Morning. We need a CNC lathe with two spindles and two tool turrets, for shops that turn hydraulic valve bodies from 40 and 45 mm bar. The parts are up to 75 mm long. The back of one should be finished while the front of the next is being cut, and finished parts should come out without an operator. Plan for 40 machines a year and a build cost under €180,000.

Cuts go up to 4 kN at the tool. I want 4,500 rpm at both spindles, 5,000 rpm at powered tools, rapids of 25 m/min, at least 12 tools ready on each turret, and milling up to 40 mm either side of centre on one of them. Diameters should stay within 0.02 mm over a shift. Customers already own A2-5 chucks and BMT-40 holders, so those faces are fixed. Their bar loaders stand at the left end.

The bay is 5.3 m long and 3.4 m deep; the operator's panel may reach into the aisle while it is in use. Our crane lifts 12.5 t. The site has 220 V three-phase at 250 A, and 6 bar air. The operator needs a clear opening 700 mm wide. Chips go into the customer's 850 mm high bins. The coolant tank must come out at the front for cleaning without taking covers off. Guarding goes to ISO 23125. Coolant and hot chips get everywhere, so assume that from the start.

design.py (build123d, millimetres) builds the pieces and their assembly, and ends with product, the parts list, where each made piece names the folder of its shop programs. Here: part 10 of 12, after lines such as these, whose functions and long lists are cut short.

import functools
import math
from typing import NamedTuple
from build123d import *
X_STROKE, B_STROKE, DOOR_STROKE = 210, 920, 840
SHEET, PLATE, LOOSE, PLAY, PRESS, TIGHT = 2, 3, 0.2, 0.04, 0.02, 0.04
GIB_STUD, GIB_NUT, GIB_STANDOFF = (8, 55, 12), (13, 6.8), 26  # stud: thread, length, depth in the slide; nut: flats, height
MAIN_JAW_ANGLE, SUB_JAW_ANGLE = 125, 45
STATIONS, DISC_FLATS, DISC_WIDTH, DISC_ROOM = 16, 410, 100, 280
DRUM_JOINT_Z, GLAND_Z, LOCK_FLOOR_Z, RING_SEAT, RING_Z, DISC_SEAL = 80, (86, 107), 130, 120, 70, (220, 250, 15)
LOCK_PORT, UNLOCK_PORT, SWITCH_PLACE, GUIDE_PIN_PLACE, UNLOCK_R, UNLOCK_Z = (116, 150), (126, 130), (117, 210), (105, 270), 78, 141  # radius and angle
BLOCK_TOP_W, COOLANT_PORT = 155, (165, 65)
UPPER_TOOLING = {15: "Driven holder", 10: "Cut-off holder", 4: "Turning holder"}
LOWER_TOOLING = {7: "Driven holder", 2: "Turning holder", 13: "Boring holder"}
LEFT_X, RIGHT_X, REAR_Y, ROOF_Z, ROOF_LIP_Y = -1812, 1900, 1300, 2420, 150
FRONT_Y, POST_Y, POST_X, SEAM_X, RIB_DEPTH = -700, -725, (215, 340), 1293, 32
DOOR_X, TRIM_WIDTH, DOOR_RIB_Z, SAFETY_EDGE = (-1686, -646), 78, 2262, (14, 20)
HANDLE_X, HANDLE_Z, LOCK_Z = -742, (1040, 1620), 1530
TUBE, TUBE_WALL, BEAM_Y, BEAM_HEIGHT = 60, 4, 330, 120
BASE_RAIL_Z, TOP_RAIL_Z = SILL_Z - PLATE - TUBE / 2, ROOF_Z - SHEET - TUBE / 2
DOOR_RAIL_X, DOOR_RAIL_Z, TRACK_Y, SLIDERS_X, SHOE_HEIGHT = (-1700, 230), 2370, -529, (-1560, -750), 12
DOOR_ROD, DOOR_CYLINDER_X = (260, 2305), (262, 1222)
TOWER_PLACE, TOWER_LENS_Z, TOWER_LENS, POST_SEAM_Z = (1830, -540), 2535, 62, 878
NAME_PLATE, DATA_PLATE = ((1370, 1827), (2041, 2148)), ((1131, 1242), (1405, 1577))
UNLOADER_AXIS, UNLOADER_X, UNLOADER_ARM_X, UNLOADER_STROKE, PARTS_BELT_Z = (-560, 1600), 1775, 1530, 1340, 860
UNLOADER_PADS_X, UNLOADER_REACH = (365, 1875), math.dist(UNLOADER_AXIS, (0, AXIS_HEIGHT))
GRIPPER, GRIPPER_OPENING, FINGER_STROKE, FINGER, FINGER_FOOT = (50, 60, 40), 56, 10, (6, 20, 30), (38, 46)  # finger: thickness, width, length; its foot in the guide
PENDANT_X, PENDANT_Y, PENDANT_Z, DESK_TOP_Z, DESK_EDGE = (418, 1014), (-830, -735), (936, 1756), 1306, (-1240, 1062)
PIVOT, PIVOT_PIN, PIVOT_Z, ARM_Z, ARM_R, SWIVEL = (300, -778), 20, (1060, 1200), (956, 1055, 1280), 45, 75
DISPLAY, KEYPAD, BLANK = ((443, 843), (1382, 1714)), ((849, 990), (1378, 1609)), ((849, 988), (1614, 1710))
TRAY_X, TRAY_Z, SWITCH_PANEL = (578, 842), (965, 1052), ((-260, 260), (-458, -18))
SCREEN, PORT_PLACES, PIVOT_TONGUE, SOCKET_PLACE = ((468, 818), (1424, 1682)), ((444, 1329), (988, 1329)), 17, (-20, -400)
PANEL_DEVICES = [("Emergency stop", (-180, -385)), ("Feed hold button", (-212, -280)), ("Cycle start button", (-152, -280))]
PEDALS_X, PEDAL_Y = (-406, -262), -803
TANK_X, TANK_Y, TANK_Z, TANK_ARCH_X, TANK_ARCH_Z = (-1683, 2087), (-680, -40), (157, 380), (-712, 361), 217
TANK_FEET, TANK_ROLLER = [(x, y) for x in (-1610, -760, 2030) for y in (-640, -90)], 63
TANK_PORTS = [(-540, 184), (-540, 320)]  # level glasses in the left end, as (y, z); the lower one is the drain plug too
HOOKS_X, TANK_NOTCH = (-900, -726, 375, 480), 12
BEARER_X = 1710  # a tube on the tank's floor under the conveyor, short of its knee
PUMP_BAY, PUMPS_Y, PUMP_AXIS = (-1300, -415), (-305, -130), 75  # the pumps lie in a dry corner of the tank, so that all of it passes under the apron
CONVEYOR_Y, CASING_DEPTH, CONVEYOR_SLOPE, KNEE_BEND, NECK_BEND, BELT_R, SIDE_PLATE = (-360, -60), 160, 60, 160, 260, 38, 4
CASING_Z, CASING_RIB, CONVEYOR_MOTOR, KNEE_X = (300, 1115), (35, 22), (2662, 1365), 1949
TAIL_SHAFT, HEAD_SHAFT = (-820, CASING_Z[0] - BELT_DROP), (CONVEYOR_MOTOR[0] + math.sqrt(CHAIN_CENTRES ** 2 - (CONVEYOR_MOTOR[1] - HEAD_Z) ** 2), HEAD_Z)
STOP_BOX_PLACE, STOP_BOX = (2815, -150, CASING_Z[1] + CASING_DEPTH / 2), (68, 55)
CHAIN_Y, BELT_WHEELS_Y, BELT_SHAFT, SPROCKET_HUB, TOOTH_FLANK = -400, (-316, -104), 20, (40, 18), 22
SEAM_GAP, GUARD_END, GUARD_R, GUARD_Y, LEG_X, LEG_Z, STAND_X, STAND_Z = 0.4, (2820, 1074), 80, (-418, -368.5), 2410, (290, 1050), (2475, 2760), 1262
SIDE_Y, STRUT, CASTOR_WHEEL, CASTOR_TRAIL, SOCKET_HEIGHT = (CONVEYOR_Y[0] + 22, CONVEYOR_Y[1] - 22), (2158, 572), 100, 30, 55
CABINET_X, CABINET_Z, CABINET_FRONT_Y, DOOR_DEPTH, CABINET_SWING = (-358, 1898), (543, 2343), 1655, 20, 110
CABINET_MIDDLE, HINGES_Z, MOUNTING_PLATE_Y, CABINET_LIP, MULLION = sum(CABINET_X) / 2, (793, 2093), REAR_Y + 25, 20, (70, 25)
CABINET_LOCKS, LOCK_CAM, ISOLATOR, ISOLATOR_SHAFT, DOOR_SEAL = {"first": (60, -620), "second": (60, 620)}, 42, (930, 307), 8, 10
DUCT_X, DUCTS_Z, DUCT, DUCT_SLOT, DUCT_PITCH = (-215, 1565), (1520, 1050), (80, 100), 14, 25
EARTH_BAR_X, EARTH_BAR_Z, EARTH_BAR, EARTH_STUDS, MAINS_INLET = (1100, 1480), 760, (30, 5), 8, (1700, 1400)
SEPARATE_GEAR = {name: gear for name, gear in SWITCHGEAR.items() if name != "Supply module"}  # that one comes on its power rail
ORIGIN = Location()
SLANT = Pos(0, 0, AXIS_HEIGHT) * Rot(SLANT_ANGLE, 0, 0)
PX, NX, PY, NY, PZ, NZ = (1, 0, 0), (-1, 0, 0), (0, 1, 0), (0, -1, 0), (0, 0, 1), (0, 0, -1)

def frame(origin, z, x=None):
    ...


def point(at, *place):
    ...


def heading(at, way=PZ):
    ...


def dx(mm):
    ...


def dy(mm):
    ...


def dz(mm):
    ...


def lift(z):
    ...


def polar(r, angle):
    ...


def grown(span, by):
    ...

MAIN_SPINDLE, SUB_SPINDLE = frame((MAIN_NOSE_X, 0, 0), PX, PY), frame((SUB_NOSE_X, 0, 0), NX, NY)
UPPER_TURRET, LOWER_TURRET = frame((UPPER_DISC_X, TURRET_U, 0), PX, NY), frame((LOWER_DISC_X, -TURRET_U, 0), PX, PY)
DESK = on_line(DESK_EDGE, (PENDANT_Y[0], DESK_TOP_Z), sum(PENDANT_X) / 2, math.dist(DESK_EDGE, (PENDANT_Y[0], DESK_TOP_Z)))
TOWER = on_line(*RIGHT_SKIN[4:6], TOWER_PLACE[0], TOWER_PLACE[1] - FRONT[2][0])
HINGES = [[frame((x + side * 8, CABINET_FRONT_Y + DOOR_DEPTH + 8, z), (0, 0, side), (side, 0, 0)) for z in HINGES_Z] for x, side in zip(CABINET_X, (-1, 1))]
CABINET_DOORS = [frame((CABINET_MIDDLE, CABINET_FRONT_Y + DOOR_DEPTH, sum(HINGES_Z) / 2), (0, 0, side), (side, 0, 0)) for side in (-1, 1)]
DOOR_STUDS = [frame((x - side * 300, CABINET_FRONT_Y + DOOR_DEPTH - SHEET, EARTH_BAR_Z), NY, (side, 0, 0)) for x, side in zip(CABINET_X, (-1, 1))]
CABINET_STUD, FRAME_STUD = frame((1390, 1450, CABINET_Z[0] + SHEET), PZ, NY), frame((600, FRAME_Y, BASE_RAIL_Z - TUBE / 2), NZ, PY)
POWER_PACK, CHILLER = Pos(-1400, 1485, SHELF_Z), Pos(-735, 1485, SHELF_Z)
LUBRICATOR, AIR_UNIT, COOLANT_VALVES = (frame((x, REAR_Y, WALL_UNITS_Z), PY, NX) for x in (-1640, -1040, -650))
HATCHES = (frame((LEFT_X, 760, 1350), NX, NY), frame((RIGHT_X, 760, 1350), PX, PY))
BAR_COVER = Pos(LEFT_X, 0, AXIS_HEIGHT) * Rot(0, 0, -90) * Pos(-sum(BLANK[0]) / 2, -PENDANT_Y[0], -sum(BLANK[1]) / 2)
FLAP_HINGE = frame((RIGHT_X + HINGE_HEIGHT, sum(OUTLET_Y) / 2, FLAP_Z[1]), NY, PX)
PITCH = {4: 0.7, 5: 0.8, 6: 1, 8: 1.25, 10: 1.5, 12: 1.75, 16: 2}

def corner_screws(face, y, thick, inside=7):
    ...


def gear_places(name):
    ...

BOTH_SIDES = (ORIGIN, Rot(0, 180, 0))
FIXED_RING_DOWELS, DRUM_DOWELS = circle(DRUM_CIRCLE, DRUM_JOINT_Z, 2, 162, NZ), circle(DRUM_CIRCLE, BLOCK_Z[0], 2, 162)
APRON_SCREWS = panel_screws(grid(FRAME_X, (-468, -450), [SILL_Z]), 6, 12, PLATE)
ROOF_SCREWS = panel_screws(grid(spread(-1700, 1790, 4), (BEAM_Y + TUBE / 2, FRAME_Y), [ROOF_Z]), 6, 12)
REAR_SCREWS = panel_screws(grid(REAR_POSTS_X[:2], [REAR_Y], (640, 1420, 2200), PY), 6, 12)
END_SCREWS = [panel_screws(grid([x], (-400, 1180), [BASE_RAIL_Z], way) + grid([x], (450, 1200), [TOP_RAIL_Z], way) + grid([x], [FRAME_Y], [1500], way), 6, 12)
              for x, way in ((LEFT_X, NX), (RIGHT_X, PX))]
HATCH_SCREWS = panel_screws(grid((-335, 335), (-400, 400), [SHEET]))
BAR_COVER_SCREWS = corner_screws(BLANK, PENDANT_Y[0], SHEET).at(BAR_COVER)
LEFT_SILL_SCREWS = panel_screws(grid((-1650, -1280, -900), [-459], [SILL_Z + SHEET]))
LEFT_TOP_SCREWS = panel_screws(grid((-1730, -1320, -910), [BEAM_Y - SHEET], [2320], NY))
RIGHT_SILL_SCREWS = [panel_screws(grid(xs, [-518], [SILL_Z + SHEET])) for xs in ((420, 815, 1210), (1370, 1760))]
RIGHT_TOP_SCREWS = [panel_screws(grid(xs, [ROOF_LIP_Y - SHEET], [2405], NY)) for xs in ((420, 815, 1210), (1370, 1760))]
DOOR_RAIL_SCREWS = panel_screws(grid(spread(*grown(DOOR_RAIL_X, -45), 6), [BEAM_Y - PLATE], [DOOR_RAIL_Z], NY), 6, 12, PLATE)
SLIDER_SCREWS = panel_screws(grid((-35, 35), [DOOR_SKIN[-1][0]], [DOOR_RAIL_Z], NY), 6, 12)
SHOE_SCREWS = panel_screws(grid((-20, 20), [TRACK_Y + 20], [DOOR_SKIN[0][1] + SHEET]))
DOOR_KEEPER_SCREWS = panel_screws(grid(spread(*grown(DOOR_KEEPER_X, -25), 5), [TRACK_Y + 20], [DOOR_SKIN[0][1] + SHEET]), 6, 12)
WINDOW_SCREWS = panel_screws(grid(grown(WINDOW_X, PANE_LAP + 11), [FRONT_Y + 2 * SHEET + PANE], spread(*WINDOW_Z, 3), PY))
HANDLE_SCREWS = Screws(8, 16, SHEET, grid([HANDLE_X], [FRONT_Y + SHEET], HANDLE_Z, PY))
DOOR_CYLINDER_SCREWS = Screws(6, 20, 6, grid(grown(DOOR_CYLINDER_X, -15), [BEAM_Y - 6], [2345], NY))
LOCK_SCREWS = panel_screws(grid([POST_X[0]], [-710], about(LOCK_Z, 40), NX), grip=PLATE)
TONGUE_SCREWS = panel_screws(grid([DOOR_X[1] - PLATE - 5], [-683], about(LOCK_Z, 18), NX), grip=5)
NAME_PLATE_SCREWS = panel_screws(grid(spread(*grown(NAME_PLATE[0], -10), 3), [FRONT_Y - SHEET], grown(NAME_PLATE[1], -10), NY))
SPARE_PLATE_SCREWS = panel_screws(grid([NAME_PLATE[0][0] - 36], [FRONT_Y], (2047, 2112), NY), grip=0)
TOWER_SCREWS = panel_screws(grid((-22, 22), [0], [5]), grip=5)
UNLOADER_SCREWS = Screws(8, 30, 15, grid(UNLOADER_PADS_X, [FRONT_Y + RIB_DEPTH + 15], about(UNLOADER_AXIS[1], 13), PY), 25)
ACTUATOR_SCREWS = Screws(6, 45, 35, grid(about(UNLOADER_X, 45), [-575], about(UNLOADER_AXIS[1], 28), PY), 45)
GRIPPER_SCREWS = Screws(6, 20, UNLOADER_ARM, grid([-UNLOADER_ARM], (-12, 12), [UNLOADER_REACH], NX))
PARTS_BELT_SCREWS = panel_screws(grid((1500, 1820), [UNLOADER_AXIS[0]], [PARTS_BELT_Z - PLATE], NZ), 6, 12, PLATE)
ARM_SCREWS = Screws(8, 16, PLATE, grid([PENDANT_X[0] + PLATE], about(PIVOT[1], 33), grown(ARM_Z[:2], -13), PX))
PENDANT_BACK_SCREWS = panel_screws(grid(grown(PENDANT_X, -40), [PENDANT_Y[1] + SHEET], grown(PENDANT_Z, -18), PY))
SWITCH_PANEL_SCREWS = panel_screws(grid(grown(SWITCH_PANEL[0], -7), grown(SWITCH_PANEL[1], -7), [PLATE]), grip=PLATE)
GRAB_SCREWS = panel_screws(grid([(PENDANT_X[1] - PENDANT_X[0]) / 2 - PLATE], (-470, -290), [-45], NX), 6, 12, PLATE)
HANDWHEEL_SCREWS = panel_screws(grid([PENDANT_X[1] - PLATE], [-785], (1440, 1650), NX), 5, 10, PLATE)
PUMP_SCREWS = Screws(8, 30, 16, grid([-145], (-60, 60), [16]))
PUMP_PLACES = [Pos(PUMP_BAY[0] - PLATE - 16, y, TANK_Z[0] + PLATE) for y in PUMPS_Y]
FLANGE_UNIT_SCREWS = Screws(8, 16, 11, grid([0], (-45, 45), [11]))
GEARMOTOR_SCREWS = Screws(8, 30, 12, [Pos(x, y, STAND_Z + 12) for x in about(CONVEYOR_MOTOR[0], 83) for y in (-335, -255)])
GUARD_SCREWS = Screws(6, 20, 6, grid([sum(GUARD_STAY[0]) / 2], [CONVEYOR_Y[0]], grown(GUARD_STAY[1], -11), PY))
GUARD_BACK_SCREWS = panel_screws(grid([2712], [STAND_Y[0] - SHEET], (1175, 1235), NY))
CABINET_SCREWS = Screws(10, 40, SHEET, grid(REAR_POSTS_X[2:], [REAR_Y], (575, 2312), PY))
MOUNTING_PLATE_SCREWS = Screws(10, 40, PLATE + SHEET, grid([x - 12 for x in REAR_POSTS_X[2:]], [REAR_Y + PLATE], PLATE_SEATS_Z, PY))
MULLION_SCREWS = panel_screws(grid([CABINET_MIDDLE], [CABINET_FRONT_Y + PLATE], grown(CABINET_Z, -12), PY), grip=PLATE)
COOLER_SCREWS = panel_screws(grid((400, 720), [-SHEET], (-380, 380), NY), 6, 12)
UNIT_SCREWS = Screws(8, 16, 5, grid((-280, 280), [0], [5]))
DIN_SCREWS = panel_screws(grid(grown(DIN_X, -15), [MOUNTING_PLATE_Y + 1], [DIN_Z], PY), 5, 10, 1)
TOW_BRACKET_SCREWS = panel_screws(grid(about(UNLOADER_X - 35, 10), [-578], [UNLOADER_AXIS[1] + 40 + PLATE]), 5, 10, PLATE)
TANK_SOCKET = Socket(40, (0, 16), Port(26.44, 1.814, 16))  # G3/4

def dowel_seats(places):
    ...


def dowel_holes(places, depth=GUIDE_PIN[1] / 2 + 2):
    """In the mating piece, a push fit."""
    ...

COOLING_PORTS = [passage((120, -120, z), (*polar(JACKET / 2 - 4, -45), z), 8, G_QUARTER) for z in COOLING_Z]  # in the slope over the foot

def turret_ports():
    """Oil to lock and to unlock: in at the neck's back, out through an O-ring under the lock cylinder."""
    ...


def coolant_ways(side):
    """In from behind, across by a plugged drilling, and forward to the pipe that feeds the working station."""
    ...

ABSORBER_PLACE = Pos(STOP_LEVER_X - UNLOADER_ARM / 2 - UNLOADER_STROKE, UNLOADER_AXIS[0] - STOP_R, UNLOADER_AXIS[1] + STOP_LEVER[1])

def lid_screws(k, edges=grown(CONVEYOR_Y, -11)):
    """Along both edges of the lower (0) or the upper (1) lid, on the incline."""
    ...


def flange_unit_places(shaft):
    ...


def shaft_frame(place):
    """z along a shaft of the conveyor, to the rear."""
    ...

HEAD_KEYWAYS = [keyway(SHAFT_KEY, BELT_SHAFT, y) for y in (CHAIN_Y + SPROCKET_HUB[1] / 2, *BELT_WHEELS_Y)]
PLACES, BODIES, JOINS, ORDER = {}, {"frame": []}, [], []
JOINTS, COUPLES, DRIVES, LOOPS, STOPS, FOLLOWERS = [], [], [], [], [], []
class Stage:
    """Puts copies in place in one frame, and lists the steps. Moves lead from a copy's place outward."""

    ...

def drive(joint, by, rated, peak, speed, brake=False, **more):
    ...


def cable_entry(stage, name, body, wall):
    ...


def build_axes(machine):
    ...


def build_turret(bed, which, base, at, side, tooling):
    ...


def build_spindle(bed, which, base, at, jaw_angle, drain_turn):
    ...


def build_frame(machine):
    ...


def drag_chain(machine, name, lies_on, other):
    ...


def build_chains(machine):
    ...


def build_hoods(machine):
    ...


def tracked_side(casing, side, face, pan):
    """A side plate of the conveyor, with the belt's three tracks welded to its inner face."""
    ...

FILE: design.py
def build_tank(machine):
    tank = machine.aside()
    floor = tank.put("Tank floor", "frame")
    front = tank.put("Tank wall", "frame", dy(-30), at=Pos(0, TANK_Y[0]), on=floor)
    back = tank.put("Tank wall", "frame", dy(30), at=Pos(0, TANK_Y[1] - PLATE), on=floor)
    tank.put("Tank screen", "frame", dz(260), at=Pos(PUMP_BAY[0] + 70, 0), on=floor)
    bearer = tank.put("Rear arm", "frame", dz(260), at=Pos(BEARER_X, TANK_Y[1] - 10 - CABINET_FRONT_Y, TANK_Z[0] + PLATE + TUBE / 2 - BASE_RAIL_Z), on=floor)  # the same tube bears the conveyor
    tank.put("Tank deck", "frame", dz(60), on=front)
    bay = tank.put("Pump bay", "frame", dz(260), on=[floor, back])
    for place in PUMP_PLACES:
        tank.put("Tank socket", "frame", dx(-20), dz(260), at=place * frame((TANK_SOCKET.span[1], 0, PUMP_AXIS), NX), on=bay)
    for x in HOOKS_X:
        tank.put("Tank hook", "frame", dy(-30), at=Pos(x, 0), on=front)
    for place in TANK_FEET:
        tank.put("Castor socket", "frame", dz(-30), at=Pos(*place, TANK_Z[0] - SOCKET_HEIGHT - LEG_Z[0]), on=floor)  # it takes a roller's stem too
    for place in TANK_PORTS:
        port = tank.within(frame((TANK_X[0], *place), NX))
        port.put("Tank socket", "frame", dz(30), on=floor)
        port.put("Sight glass", "frame", dz(30), at=lift(TANK_SOCKET.span[1]))
    tank.unit([("Tank roller", "frame", Pos(*place)) for place in TANK_FEET], dz(-100))
    tank.unit([("Coolant pump", "frame", place) for place in PUMP_PLACES], dx(-13), dz(260))
    tank.screw(PUMP_SCREWS.at(*PUMP_PLACES), "frame")
    tank.unit([("Nut M8", "frame", place * lift(-PUMP_SCREWS.grip - PLATE - GIB_NUT[1])) for place in PUMP_SCREWS.at(*PUMP_PLACES).places], dz(-20))

    casing = tank.aside()
    pan = casing.put("Conveyor pan", "frame")
    front, rear = (tracked_side(casing, side, y, pan) for side, y in zip((-1, 1), grown(SIDE_Y, -SIDE_PLATE)))
    legs, flanges = [], []
    for side, plate, y, edge in zip((-1, 1), (front, rear), SIDE_Y, CONVEYOR_Y):
        out, middle = dy(60 * side), Pos(0, edge + 20 * side)
        rib = casing.put("Casing rib", "frame", out, at=Pos(0, min(y, edge)), on=plate)
        flanges.append(casing.put("Lid flange", "frame", out, at=Pos(0, min(y, edge)), on=plate))
        casing.put("Lifting lug", "frame", out, at=Pos(0, min(edge, edge + 6 * side)), on=[rib, flanges[-1]])
        pads = [casing.put("Leg pad", "frame", out, at=Pos(x, min(y, edge), z), on=plate) for x, z in ((LEG_X, LEG_Z[1] - 20), STRUT)]
        legs.append(casing.put("Conveyor leg", "frame", out, at=middle, on=pads[0]))
        casing.put("Leg strut", "frame", out, at=middle, on=[pads[1], legs[-1]])
        casing.put("Castor socket", "frame", out, at=middle * Pos(LEG_X, 0), on=legs[-1])
    casing.put("Leg tie", "frame", dx(600), on=legs)
    casing.put("Motor stand", "frame", dz(200), on=[casing.put("Head hood", "frame", dx(20), dz(300), on=[front, rear]), *flanges])
    for y in grown(CONVEYOR_Y, 20):
        casing.put("Castor", "frame", dz(-150), at=Pos(LEG_X, y))
    wheels, shafts = [], []
    for end, (x, z), move in (("head", HEAD_SHAFT, (120, 0, -240)), ("tail", TAIL_SHAFT, dz(200))):
        body = f"conveyor {end}"
        pair = [casing.put("Belt wheel", body, move, at=frame((x, y, z), way, PX)) for y, way in zip(BELT_WHEELS_Y, (PY, NY))]
        keyed = casing.aside(shaft_frame((x, z)))
        shafts.append(keyed.put("Conveyor head shaft", body, on=pair, by="press"))
        for seat in HEAD_KEYWAYS[1:]:
            keyed.within(seat.at).put("Shaft key", body, dz(10))
        casing.mount(keyed, f"{body} shaft", dy(-450))
        wheels.append(pair[0])
        for place in flange_unit_places((x, z)):
            if end == "head":
                _, insert = casing.within(place).unit([("Flange unit", "frame"), ("Flange unit insert", body)], dz(120))
                casing.screw(FLANGE_UNIT_SCREWS.at(place), "frame")
            else:
                _, insert = casing.within(place).unit([("Take-up unit", "frame"), ("Flange unit insert", body)], dz(120))
            JOINS.append([insert, shafts[-1], "press"])
        machine.joint(body, "hinge", "frame", PY, (x, sum(SIDE_Y) / 2, z))
    belt, = casing.step([casing.fit("Conveyor belt", "frame")], in_place="threaded")
    for k, name in enumerate(("Lower conveyor lid", "Upper conveyor lid")):
        casing.put(name, "frame", dz(5), dx(-300))
        casing.screw(lid_screws(k), "frame")
    casing.put("Guard back", "frame", dy(-120))
    casing.screw(GUARD_BACK_SCREWS, "frame")
    motor = casing.unit([("Conveyor motor case", "frame"), ("Conveyor motor shaft", "conveyor motor")], dz(200))
    casing.screw(GEARMOTOR_SCREWS, "frame")
    casing.unit([("Nut M8", "frame", place * lift(-GEARMOTOR_SCREWS.grip - 6 - GIB_NUT[1])) for place in GEARMOTOR_SCREWS.places], dz(-20), dx(400))
    casing.put("Stop box", "frame", dz(100), at=Pos(*STOP_BOX_PLACE))
    casing.put("Emergency stop", "frame", dz(60), at=Pos(*STOP_BOX_PLACE) * lift(STOP_BOX[1] - PLATE))
    casing.within(shaft_frame(HEAD_SHAFT) * HEAD_KEYWAYS[0].at).put("Shaft key", "conveyor head", dz(120))
    sprockets = [motor[1], casing.put("Head sprocket", "conveyor head", dy(-80), at=frame((HEAD_SHAFT[0], CHAIN_Y, HEAD_SHAFT[1]), PY), on=shafts[0], by="press")]
    chain, = casing.step([casing.fit("Drive chain", "frame")], in_place="threaded")
    guard = casing.aside()
    face = guard.put("Chain guard", "frame")
    for name in ("Guard rim", "Guard stay"):
        guard.put(name, "frame", dy(60), on=face)
    casing.mount(guard, "chain guard", dy(-120))
    casing.screw(GUARD_SCREWS, "frame")
    tank.mount(casing, "chip conveyor", dz(800))
    JOINS.extend([pan, seat, "rests"] for seat in (floor, bearer))
    machine.mount(tank, "coolant tank", dy(-1000))
    machine.joint("conveyor motor", "hinge", "frame", PY, (CONVEYOR_MOTOR[0], CONVEYOR_Y[0], CONVEYOR_MOTOR[1]))
    COUPLES.append({"follows": "conveyor head", "drive": "conveyor motor", "between": sprockets[::-1], "belt": chain})
    COUPLES.append({"follows": "conveyor tail", "drive": "conveyor head", "between": wheels[::-1], "belt": belt})
    drive("conveyor motor", motor, 45, 45, 72)  # 0.2 kW at 12 rpm; the limiter in its sprocket slips at 45 N m


def build_door(machine):
    machine.unit([("Door rail", "frame"), *[("Door slider", "door", Pos(x, 0)) for x in SLIDERS_X]], dy(-60), dz(200))
    machine.screw(DOOR_RAIL_SCREWS, "frame")
    leaf = machine.aside()
    door = leaf.put("Door", "door")
    leaf.put("Door baffle", "door", dx(-30), on=door)
    edge = leaf.put("Door rib", "door", dx(30), at=Pos(DOOR_X[1] - PLATE, 0), on=door)
    leaf.put("Door bracket", "door", dz(-100), on=edge)
    leaf.put("Window frame", "door", dy(1100), on=door)
    leaf.put("Door trim", "door", dx(-100), on=door, by="glue")
    leaf.put("Window", "door", dy(1100), on=door, by="glue")  # bedded in sealant
    leaf.put("Window clamp", "door", dy(1100))
    leaf.screw(WINDOW_SCREWS, "door")
    leaf.unit([("Handle bar", "door", Pos(HANDLE_X, FRONT_Y - 50)), *[("Handle end", "door", Pos(HANDLE_X, FRONT_Y, z) * turn) for z, turn in zip(HANDLE_Z, BOTH_SIDES)]], dy(-30))
    leaf.screw(HANDLE_SCREWS, "door")
    leaf.put("Switch tongue", "door", dx(-55), dy(1100))
    leaf.screw(TONGUE_SCREWS, "door")
    leaf.put("Safety edge", "door", dx(60), on=edge, by="glue")
    for x in SLIDERS_X:
        leaf.put("Door shoe", "door", dz(-30), at=Pos(x, 0))
        leaf.screw(SHOE_SCREWS.at(Pos(x, 0)), "door")
    leaf.put("Rod coupler", "door", dx(60), at=frame((DOOR_X[1] - PLATE, *DOOR_ROD), PX))
    machine.put("Door keeper", "door", dy(11), dz(12), dy(-400))
    machine.mount(leaf, "sliding door", dz(10), dy(-1200))
    machine.screw(DOOR_KEEPER_SCREWS, "door", dz(10), dy(-8), dx(1000), dy(-400))
    machine.screw(SLIDER_SCREWS.at(*[Pos(x, 0) for x in SLIDERS_X]), "door")
    cylinder = machine.unit([("Door cylinder", "frame"), ("Door cylinder rod", "door")], dx(40), dz(300))
    machine.screw(DOOR_CYLINDER_SCREWS, "frame")
    machine.joint("door", "slide", "frame", PX, (sum(DOOR_X) / 2, BEAM_Y - 16, DOOR_RAIL_Z), range=(0, DOOR_STROKE))
    drive("door", cylinder, 127, 150, 400)  # bore 40 and rod 16 on their own regulator at 1.2 bar: 127 N shuts it, 150 N opens it


def build_enclosure(machine):
    sill = machine.aside()
    apron = sill.put("Apron", "frame")
    sill.put("Door track", "frame", dz(30), on=apron)
    sill.put("Chip chute", "frame", dy(200), on=apron)
    machine.mount(sill, "apron", dy(-600))
    machine.screw(APRON_SCREWS, "frame")
    machine.put("Left panel", "frame", dz(13), dy(-1300))
    machine.screw(LEFT_SILL_SCREWS, "frame")
    machine.screw(LEFT_TOP_SCREWS, "frame")
    build_door(machine)
    machine.put("Roof", "frame", dz(300))
    machine.screw(ROOF_SCREWS, "frame")

    front = machine.aside()
    panel = front.put("Front panel", "frame")
    first = front.put("Panel rib", "frame", dx(-30), at=Pos(POST_X[1], 0), on=panel)
    last = front.put("Panel rib", "frame", dx(30), at=Pos(SEAM_X - 2 - PLATE, 0), on=panel)
    front.put("Front tray", "frame", dy(1000), on=[first, last])
    front.put("Unloader pad", "frame", dy(1000), on=panel)
    cheek = front.put("Unloader cheek", "frame", dy(1000), on=first)
    front.put("Unloader cover", "frame", dy(1000), on=[cheek, panel])
    ribs = [front.put("Post rib", "frame", dx(-30), at=Pos(POST_X[1] - PLATE, 0), on=first)]
    bracket = front.put("Pivot bracket", "frame", dx(-30), on=ribs[0])
    ribs.append(front.put("Post rib", "frame", dx(-30), at=Pos(POST_X[0], 0), on=bracket))
    for name in ("Door post", "Post foot"):
        front.put(name, "frame", dy(-1000), on=ribs)
    front.put("Pivot tongue", "frame", dy(-200), on=bracket)
    front.put("Door switch", "frame", dy(1000))
    front.screw(LOCK_SCREWS, "frame")
    front.put("Stop bracket", "frame", dx(-200), on=front.put("Door jamb", "frame", dx(-200), on=ribs))
    front.put("Shock absorber", "frame", dz(40), dx(-200), at=ABSORBER_PLACE)
    corner = machine.aside()
    panel = corner.put("Corner panel", "frame")
    ribs = [corner.put("Panel rib", "frame", dx(move), at=Pos(x, 0), on=panel) for x, move in ((SEAM_X + 2, -30), (RIGHT_X - SHEET - PLATE, 30))]
    corner.put("Unloader trough", "frame", dy(1000), on=ribs)
    corner.put("Unloader pad", "frame", dy(1000), at=Pos(UNLOADER_PADS_X[1] - UNLOADER_PADS_X[0], 0), on=panel)
    corner.put("Parts belt bracket", "frame", dy(1000), on=panel)
    corner.put("Parts conveyor", "frame", dy(1000))
    corner.screw(PARTS_BELT_SCREWS, "frame")
    for group, name, low, high in zip((corner, front), ("corner panel", "front panel"), RIGHT_SILL_SCREWS[::-1], RIGHT_TOP_SCREWS[::-1]):
        machine.mount(group, name, *[dy(-60), dx(-220)] * (group is front), dy(-1100))
        machine.screw(low, "frame", dy(20), dx(1700))
        machine.screw(high, "frame")

    slide = machine.aside()
    cylinder = slide.unit([("Unloader cylinder", "frame"), ("Unloader carriage", "unloader")])
    actuator = slide.unit([("Swing actuator", "unloader"), ("Swing shaft", "unloader arm")], dy(60))
    slide.screw(ACTUATOR_SCREWS, "unloader")
    slide.put("Tow bracket", "unloader", dz(50))
    slide.screw(TOW_BRACKET_SCREWS, "unloader")
    arm = slide.within(Pos(UNLOADER_ARM_X, *UNLOADER_AXIS))
    arm.put("Unloader arm", "unloader arm", dx(-20), dy(100), on=actuator[1], by="press")
    hand = lift(UNLOADER_REACH)
    gripper, *fingers = arm.unit([("Part gripper", "unloader arm"), ("Gripper finger", "gripper", hand), ("Gripper finger", "second finger", hand * Rot(180, 0, 0))], dz(100))
    arm.screw(GRIPPER_SCREWS, "unloader arm")
    machine.mount(slide, "parts unloader", dx(1700))
    machine.screw(UNLOADER_SCREWS, "frame", dy(UNLOADER_SCREWS.sunk), dz(-80), dx(1700))
    drag_chain(machine, "Unloader", "frame", "unloader")
    machine.joint("unloader", "slide", "frame", PX, (UNLOADER_X, FRONT_Y + RIB_DEPTH + 40, UNLOADER_AXIS[1]), range=(-UNLOADER_STROKE, 0))
    machine.joint("unloader arm", "hinge", "unloader", NX, (UNLOADER_X, *UNLOADER_AXIS), range=(0, 180))
    drive("unloader", cylinder, 400, 480, 800)  # bore 32 at 5 and 6 bar
    drive("unloader arm", actuator, 40, 48, 120)
    for name, side in (("gripper", 1), ("second finger", -1)):
        arm.within(hand).joint(name, "slide", "unloader arm", dy(-side), (sum(FINGER_FOOT) / 2, side * 2 * FINGER_STROKE, 0), range=(0, FINGER_STROKE))
    COUPLES.append({"follows": "second finger", "drive": "gripper", "ratio": 1, "between": fingers[::-1], "unit": True})
    drive("gripper", (gripper, fingers[0]), 250, 300, 100)  # bore 32 at 5 and 6 bar, less friction; half of it at each finger

    machine.put("Left end wall", "frame", dx(-100))
    end = machine.aside()
    end.put("Outlet tunnel", "frame", dx(-50), on=end.put("Right end wall", "frame"))
    machine.mount(end, "right end", dx(300))
    for screws, hatch in zip(END_SCREWS, HATCHES):
        machine.screw(screws, "frame")
        machine.within(hatch).put("Service hatch", "frame", dz(100))
        machine.screw(HATCH_SCREWS.at(hatch), "frame")
    machine.put("Blanking plate", "frame", dx(-100), at=BAR_COVER)
    machine.screw(BAR_COVER_SCREWS, "frame")
    outlet = machine.aside(FLAP_HINGE)
    flap = outlet.put("Outlet flap", "outlet flap")
    leaves = outlet.unit([("Hinge switch", "frame"), ("Hinge switch wing", "outlet flap")], dx(30))
    machine.mount(outlet, "hinged flap", dx(100))
    outlet.joint("outlet flap", "hinge", "frame", PZ, range=(0, 180), holds_by="hand")
    STOPS.extend([{"joint": "outlet flap", "at": 0, "between": [flap, "Right end wall-1"]}, {"joint": "outlet flap", "at": 180, "between": leaves}])
    for name, screws in (("Name plate", NAME_PLATE_SCREWS), ("Data plate", corner_screws(DATA_PLATE, FRONT_Y, 1))):
        machine.put(name, "frame", dy(-200))
        machine.screw(screws, "frame")
    machine.screw(SPARE_PLATE_SCREWS, "frame")
    lenses = [(f"{colour} lens", "frame", Pos(*TOWER_PLACE, TOWER_LENS_Z + TOWER_LENS * k)) for k, colour in enumerate(("Green", "Amber", "Red"))]
    machine.unit([("Tower body", "frame"), *lenses], dz(200))
    machine.screw(TOWER_SCREWS.at(TOWER), "frame")


def panel_fitting(hole, name, body):
    fitting = hole.put(name, body, dz(60))
    hole.put("Panel nut", body, dz(-30), at=lift(-SHEET - 5))
    return fitting


def build_pendant(machine):
    body, face = "pendant", PENDANT_Y[0]
    box = machine.aside()
    shell = box.put("Pendant shell", body)
    box.put("Pendant floor", body, dy(600), on=shell)
    tray = box.put("Pendant tray", body, dx(-500), on=shell)
    for x, move in ((TRAY_X[0] - SHEET, -300), (TRAY_X[1], 300)):
        box.put("Tray end", body, dx(move), at=Pos(x, 0), on=tray)
    box.put("Pendant left side", body, dx(-30), on=shell)
    box.put("Pendant right side", body, dx(30), on=shell)
    box.within(DESK).put("Grab bar", body, dx(30))
    box.screw(GRAB_SCREWS.at(DESK), body)
    box.put("Handwheel unit", body, dx(100))
    box.screw(HANDWHEEL_SCREWS, body)
    for x, z in PORT_PLACES:
        panel_fitting(box.within(frame((x, face, z), NY)), "Data port", body)
    arm = box.put("Pendant arm", body, dx(-30))
    box.screw(ARM_SCREWS, body, dz(40))
    box.put("Pendant back", body, dy(30))
    box.screw(PENDANT_BACK_SCREWS, body)
    machine.mount(box, "pendant box", dz(-2), dy(-300))
    machine.put("Pivot pin", "frame", dz(-320), at=Pos(*PIVOT), on="Pivot tongue-1", by="press")
    machine.unit([("Display", body), ("Keypad keys", body)], dy(-600))
    machine.put("Blanking plate", body, dy(-600))
    for place, grip in ((DISPLAY, 10), (KEYPAD, 10), (BLANK, SHEET)):
        machine.screw(corner_screws(place, face, grip), body)
    machine.within(DESK).unit([(name, body) for name in ("Switch panel", "Panel keys")], dz(600))
    machine.within(DESK).unit([(name, body, Pos(*place)) for name, place in PANEL_DEVICES], dz(60))
    machine.screw(SWITCH_PANEL_SCREWS.at(DESK), body)
    machine.joint(body, "hinge", "frame", NZ, (*PIVOT, sum(PIVOT_Z) / 2), range=(0, SWIVEL))
    STOPS.extend({"joint": body, "at": angle, "between": [arm, "Pivot tongue-1"]} for angle in (0, SWIVEL))
    for x in PEDALS_X:
        machine.unit([("Pedal guard", "frame"), ("Pedal", "frame")], dy(-800), at=Pos(x, PEDAL_Y))


def build_services(machine):
    rear = machine.aside()
    panel = rear.put("Rear panel", "frame")
    rear.put("Service tray", "frame", dy(50), on=panel)
    cable_entry(rear, "Pipe entry", "frame", panel)
    machine.mount(rear, "rear panel", dy(500))
    machine.screw(REAR_SCREWS, "frame")
    for name, at in (("Power pack", POWER_PACK), ("Spindle chiller", CHILLER), ("Lubricator", LUBRICATOR), ("Air unit", AIR_UNIT), ("Coolant manifold", COOLANT_VALVES)):
        machine.put(name, "frame", dy(500), at=at)
    machine.screw(UNIT_SCREWS.at(POWER_PACK, CHILLER), "frame")
    cabinet = machine.aside()
    shell = cabinet.put("Cabinet shell", "frame")
    lids = [cabinet.put(name, "frame", dz(move), on=shell) for name, move in (("Cabinet floor", -30), ("Cabinet lid", 30))]
    cabinet.put("Earth stud", "frame", dz(30), dy(500), at=CABINET_STUD, on=lids[0])
    for side, wall in (("Back", shell), ("Side", shell), ("Floor", lids[0])):
        cable_entry(cabinet, f"{side} cable entry", "frame", wall)
    cabinet.put("Mains gland", "frame", dz(30), at=Pos(*MAINS_INLET, CABINET_Z[1]))
    machine.mount(cabinet, "cabinet", dy(600))
    machine.screw(CABINET_SCREWS, "frame")
    panel = machine.aside()
    plate = panel.put("Mounting plate", "frame")
    for name in ("Power rail", "Earth bar", "DIN rail"):
        panel.put(name, "frame", dy(500))
    panel.screw(DIN_SCREWS, "frame")
    for z in DUCTS_Z:
        panel.put("Wiring duct", "frame", dy(500), at=Pos(0, MOUNTING_PLATE_Y, z), on=plate, by="glue")
    for name, gear in SEPARATE_GEAR.items():
        units = panel.unit([(name, "frame", place) for place in gear_places(name)], dy(500))
        if gear.on == "DIN rail":
            JOINS.append([units[0], "DIN rail-1", "clamp"])
    machine.mount(panel, "switchgear", dz(2.5), dy(14), dz(25), dy(700))
    machine.screw(MOUNTING_PLATE_SCREWS, "frame")
    mullion = machine.put("Cabinet mullion", "frame", dy(60))
    machine.screw(MULLION_SCREWS, "frame")
    for name, at, hinges, stud in zip(("Cooler door", "Isolator door"), CABINET_DOORS, HINGES, DOOR_STUDS):
        body, leaf = name.lower(), machine.aside(at)
        door = leaf.put(name, body)
        leaf.put("Earth stud", body, dy(-30), at=at.inverse() * stud, on=door)
        for hinge in hinges:
            pair = leaf.unit([("Hinge leaf", "frame"), ("Hinge wing", body)], dx(80), at=at.inverse() * hinge)
            JOINS.append([pair[1], door, "weld"])
        leaf.put("Door stiffener", body, dy(-60), on=door)
        leaf.put("Door seal", body, dy(-60), on=door, by="glue")
        locks = [f"{body} {which} lock" for which in CABINET_LOCKS]
        for turning, (x, z) in zip(locks, CABINET_LOCKS.values()):
            lock = leaf.within(frame((x, 0, z), PY))
            housing = panel_fitting(lock, "Cabinet lock", body)
            cam = lock.put("Lock cam", turning, dz(-60))
            lock.joint(turning, "hinge", body, PZ, holds_by=[housing, cam])
        if name == "Cooler door":
            leaf.put("Cabinet cooler", body, dy(60))
            leaf.screw(COOLER_SCREWS, body)
        else:
            panel_fitting(leaf.within(frame((ISOLATOR[0], 0, ISOLATOR[1]), PY)), "Isolator handle", body)
        machine.mount(leaf, f"{body} leaf", heading(at, dx(20)), dy(300))
        machine.within(hinges[0]).joint(body, "hinge", "frame", NZ, range=(0, CABINET_SWING), after=dict.fromkeys(locks, 90))
        STOPS.extend([{"joint": body, "at": 0, "between": [door, mullion]}, {"joint": body, "at": CABINET_SWING, "between": [door, pair[0]]}])

def build_machine():
    machine = Stage(steps=ORDER)
    bed = machine.within(SLANT)
    build_axes(machine)
    build_turret(bed, "upper", "y axis", UPPER_TURRET, -1, UPPER_TOOLING)
    build_turret(bed, "lower", "x2 axis", LOWER_TURRET, 1, LOWER_TOOLING)
    build_spindle(bed, "main", "frame", MAIN_SPINDLE, MAIN_JAW_ANGLE, 0)
    build_spindle(bed, "sub", "b axis", SUB_SPINDLE, SUB_JAW_ANGLE, 120)
    build_hoods(machine)
    build_frame(machine)
    build_chains(machine)
    build_enclosure(machine)
    build_tank(machine)
    build_pendant(machine)
    build_services(machine)


def copies(name, piece):
    return [place * piece for place in PLACES[name]]


# ================================================================ what each piece is
LIGHT, DARK, BRONZE, CASTING, BLACK = "#a4a8a7 paint", "#4b4e50 paint", "#6b6059 paint", "#b4b9ae paint", "#1c1c1e plastic"
IRON, MILD, PANEL, STAINLESS, ALLOY, CASE, C45 = ("cast iron GJL-300", "mild steel S235", "steel DC01", "stainless steel 304", "alloy steel 42CrMo4",
                                                 "case-hardening steel 20MnCr5", "steel C45")
MADE = [  # material, finish, pieces
    (IRON, CASTING, ["Bed", "Upper saddle", "Lower saddle", "Upper cross slide", "Lower cross slide", "Y slide", "Sub carriage", "Sub riser", "Long motor bracket",
                     "Cross motor bracket", "Headstock", "Upper turret housing", "Lower turret housing"]),
    ("ductile iron GJS-600", "steel", ["Drive quill", "Rear bearing housing"]),
    (C45, "blackened steel", ["Tail support", "Bearing cap", "Long nut housing", "Cross nut housing", "Long keeper", "Short keeper", "Draw tube", "Cylinder adapter", "Drive button", "Door keeper"]),
    (C45, "steel", ["Cooling jacket", "Bearing cartridge", "Labyrinth cover", "Inner spacer", "Outer spacer", "Brake disc", "Disc cover", "Lock cylinder", "Lock gland", "Blocking ring", "Pivot pin",
                    "Grease retainer", "Conveyor head shaft", "Belt wheel", "Head sprocket"]),
    (ALLOY, "steel", ["Spindle", "Upper tool disc", "Lower tool disc", "Index spindle", "Drive shaft", "Radial shaft"]),
    (CASE, "steel", ["Turning ring", "Fixed ring", "Lock piston", "Index gear", "Index pinion", "Bevel gear"]),
    ("bronze CuSn12", "bronze", ["Long gib", "Short gib", "Door shoe"]),
    ("PTFE slideway liner", "#3f6f6a plastic", ["Long way liner", "Short way liner", "Slide strip", "Cover runner"]),
    ("aluminium 5052-H32", "aluminium", ["Name plate", "Data plate"]),
    ("aluminium A356", LIGHT, ["Pendant arm"]),
    ("copper", "copper", ["Coolant jet"]),
    (STAINLESS, "stainless steel", ["Coolant pipe", "Upper left cover", "Cover strip", "Upper right cover", "Upper fixed cover", "Middle cover", "Middle fixed cover", "Lower left cover",
                                    "Lower right cover", "Lower fixed cover", "Lower cover guide", "Upper cover guide", "Upper skirt", "Upper hood", "Upper hood end", "Upper hood face",
                                    "Edge strip", "Slat bar", "Turret shutter", "Shutter strip", "Hood strip", "Lower hood", "Lower hood end", "Lower hood face", "Saddle apron", "Saddle cheek", "Far cheek",
                                    "Sub hood", "Sub hood face", "Sub hood end", "Lower way cover", "Door track", "Door jamb", "Tow duct", "Lower trough", "Trough stand", "Hood trough"]),
    (PANEL, LIGHT, ["Headstock wall", "Cover ledge", "Lamp niche", "Niche end", "Apron", "Chip chute", "Left panel", "Left end wall", "Right end wall", "Outlet flap", "Outlet tunnel", "Service hatch", "Roof", "Rear panel",
                    "Panel rib", "Front panel", "Corner panel", "Unloader cover", "Unloader cheek", "Parts belt bracket", "Pendant shell", "Pendant floor", "Pendant left side",
                    "Pendant right side", "Pendant back", "Pendant tray", "Tray end", "Blanking plate", "Cabinet shell", "Cabinet lid", "Cabinet floor", "Cooler door", "Isolator door", "Union stay",
                    "Door stiffener",
                    "Chain guard", "Guard rim", "Guard back", "Low tray", "High tray", "Riser tray", "Headstock tray", "Service tray", "Roof tray", "Front tray", "Unloader trough", "Tow bracket"]),
    (PANEL, DARK, ["Door", "Door rib", "Door baffle", "Window clamp"]),
    (PANEL, BRONZE, ["Door trim", "Door post", "Post foot", "Post rib"]),
    (MILD, DARK, ["Window frame", "Door bracket", "Pivot bracket", "Pivot tongue"]),
    (MILD, LIGHT, ["Rear rail", "Top beam", "Rear post", "End base rail", "End top rail", "Outrigger", "Rear arm", "Service shelf", "Unloader pad", "Stop bracket",
                   "Valve socket", "Cabinet mullion", "Unloader arm", "Tank floor", "Tank wall", "Tank deck", "Tank screen", "Pump bay", "Tank hook", "Tank socket",
                   "Conveyor side", "Conveyor pan", "Lower conveyor lid", "Upper conveyor lid", "Lid flange", "Head hood", "Lifting lug",
                   "Casing rib", "Knee track", "Carrying track", "Return track", "Motor stand", "Guard stay", "Conveyor leg", "Leg strut", "Leg tie", "Leg pad", "Castor socket",
                   "Tow arm", "Chain hanger", "Hanger rib"]),
    ("galvanised steel DX51D", "zinc steel", ["Mounting plate"]),
]


def thread(d, pitch, span, male=False, at=ORIGIN):
    return [{"male": male, "d": d, "pitch": pitch, "from": point(at, 0, 0, span[0]), "to": point(at, 0, 0, span[1])}]


def tapped(*patterns):
    return [thread(s.d, PITCH[s.d], (-s.grip, -s.length - 2 * PITCH[s.d]), at=place)[0] for s in patterns for place in s.places]


def flow_list():
    """The passages in the made pieces: oil to both sides of each turret's lock piston, coolant through each turret, and chilled oil round each spindle motor."""
    flows = []

    def flow(medium, bar, at, inlet, outlet, bore):
        flows.append({"of": medium, "bar": bar, "in": point(SLANT * at * inlet.at, 0, 0, -3), "out": point(SLANT * at, *outlet), "bore": bore})

    for turret, side in ((UPPER_TURRET, -1), (LOWER_TURRET, 1)):
        for port, end in zip(turret_ports(), ((*polar(*LOCK_PORT), LOCK_FLOOR_Z + 2), (*polar(UNLOCK_R, UNLOCK_PORT[1]), GLAND_Z[1] + 2))):
            flow("hydraulic oil", 40, turret, port, end, 4)
        flow("water-mixed coolant", 5, turret, coolant_ways(side)[0], (COOLANT_PORT[0], side * COOLANT_PORT[1], DISC_WIDTH / 2 + 3), 6)
    for spindle in (MAIN_SPINDLE, SUB_SPINDLE):
        flow("mineral oil", 3, spindle, COOLING_PORTS[0], point(COOLING_PORTS[1].at, 0, 0, -3), 5)
    return flows


def dowel_tolerances():
    """The dowels between coupling, lock cylinder and turret housing stand far apart in round holes, so their holes are jig-bored to a close position."""
    def placed(*holes):
        return {"features": [{"at": point(hole.at, 0, 0, -3), "d": hole.steps[0][0], "position": 0.02} for hole in holes]}

    return {"Lock cylinder": placed(*dowel_seats(FIXED_RING_DOWELS + DRUM_DOWELS)), "Fixed ring": placed(*dowel_holes(FIXED_RING_DOWELS)),
            **{f"{which} turret housing": placed(*dowel_holes(DRUM_DOWELS)) for which in ("Upper", "Lower")}}


def shanks(screws):
    return [thread(screws.d, PITCH[screws.d], (-screws.grip, -screws.length), True, place)[0] for place in screws.places]
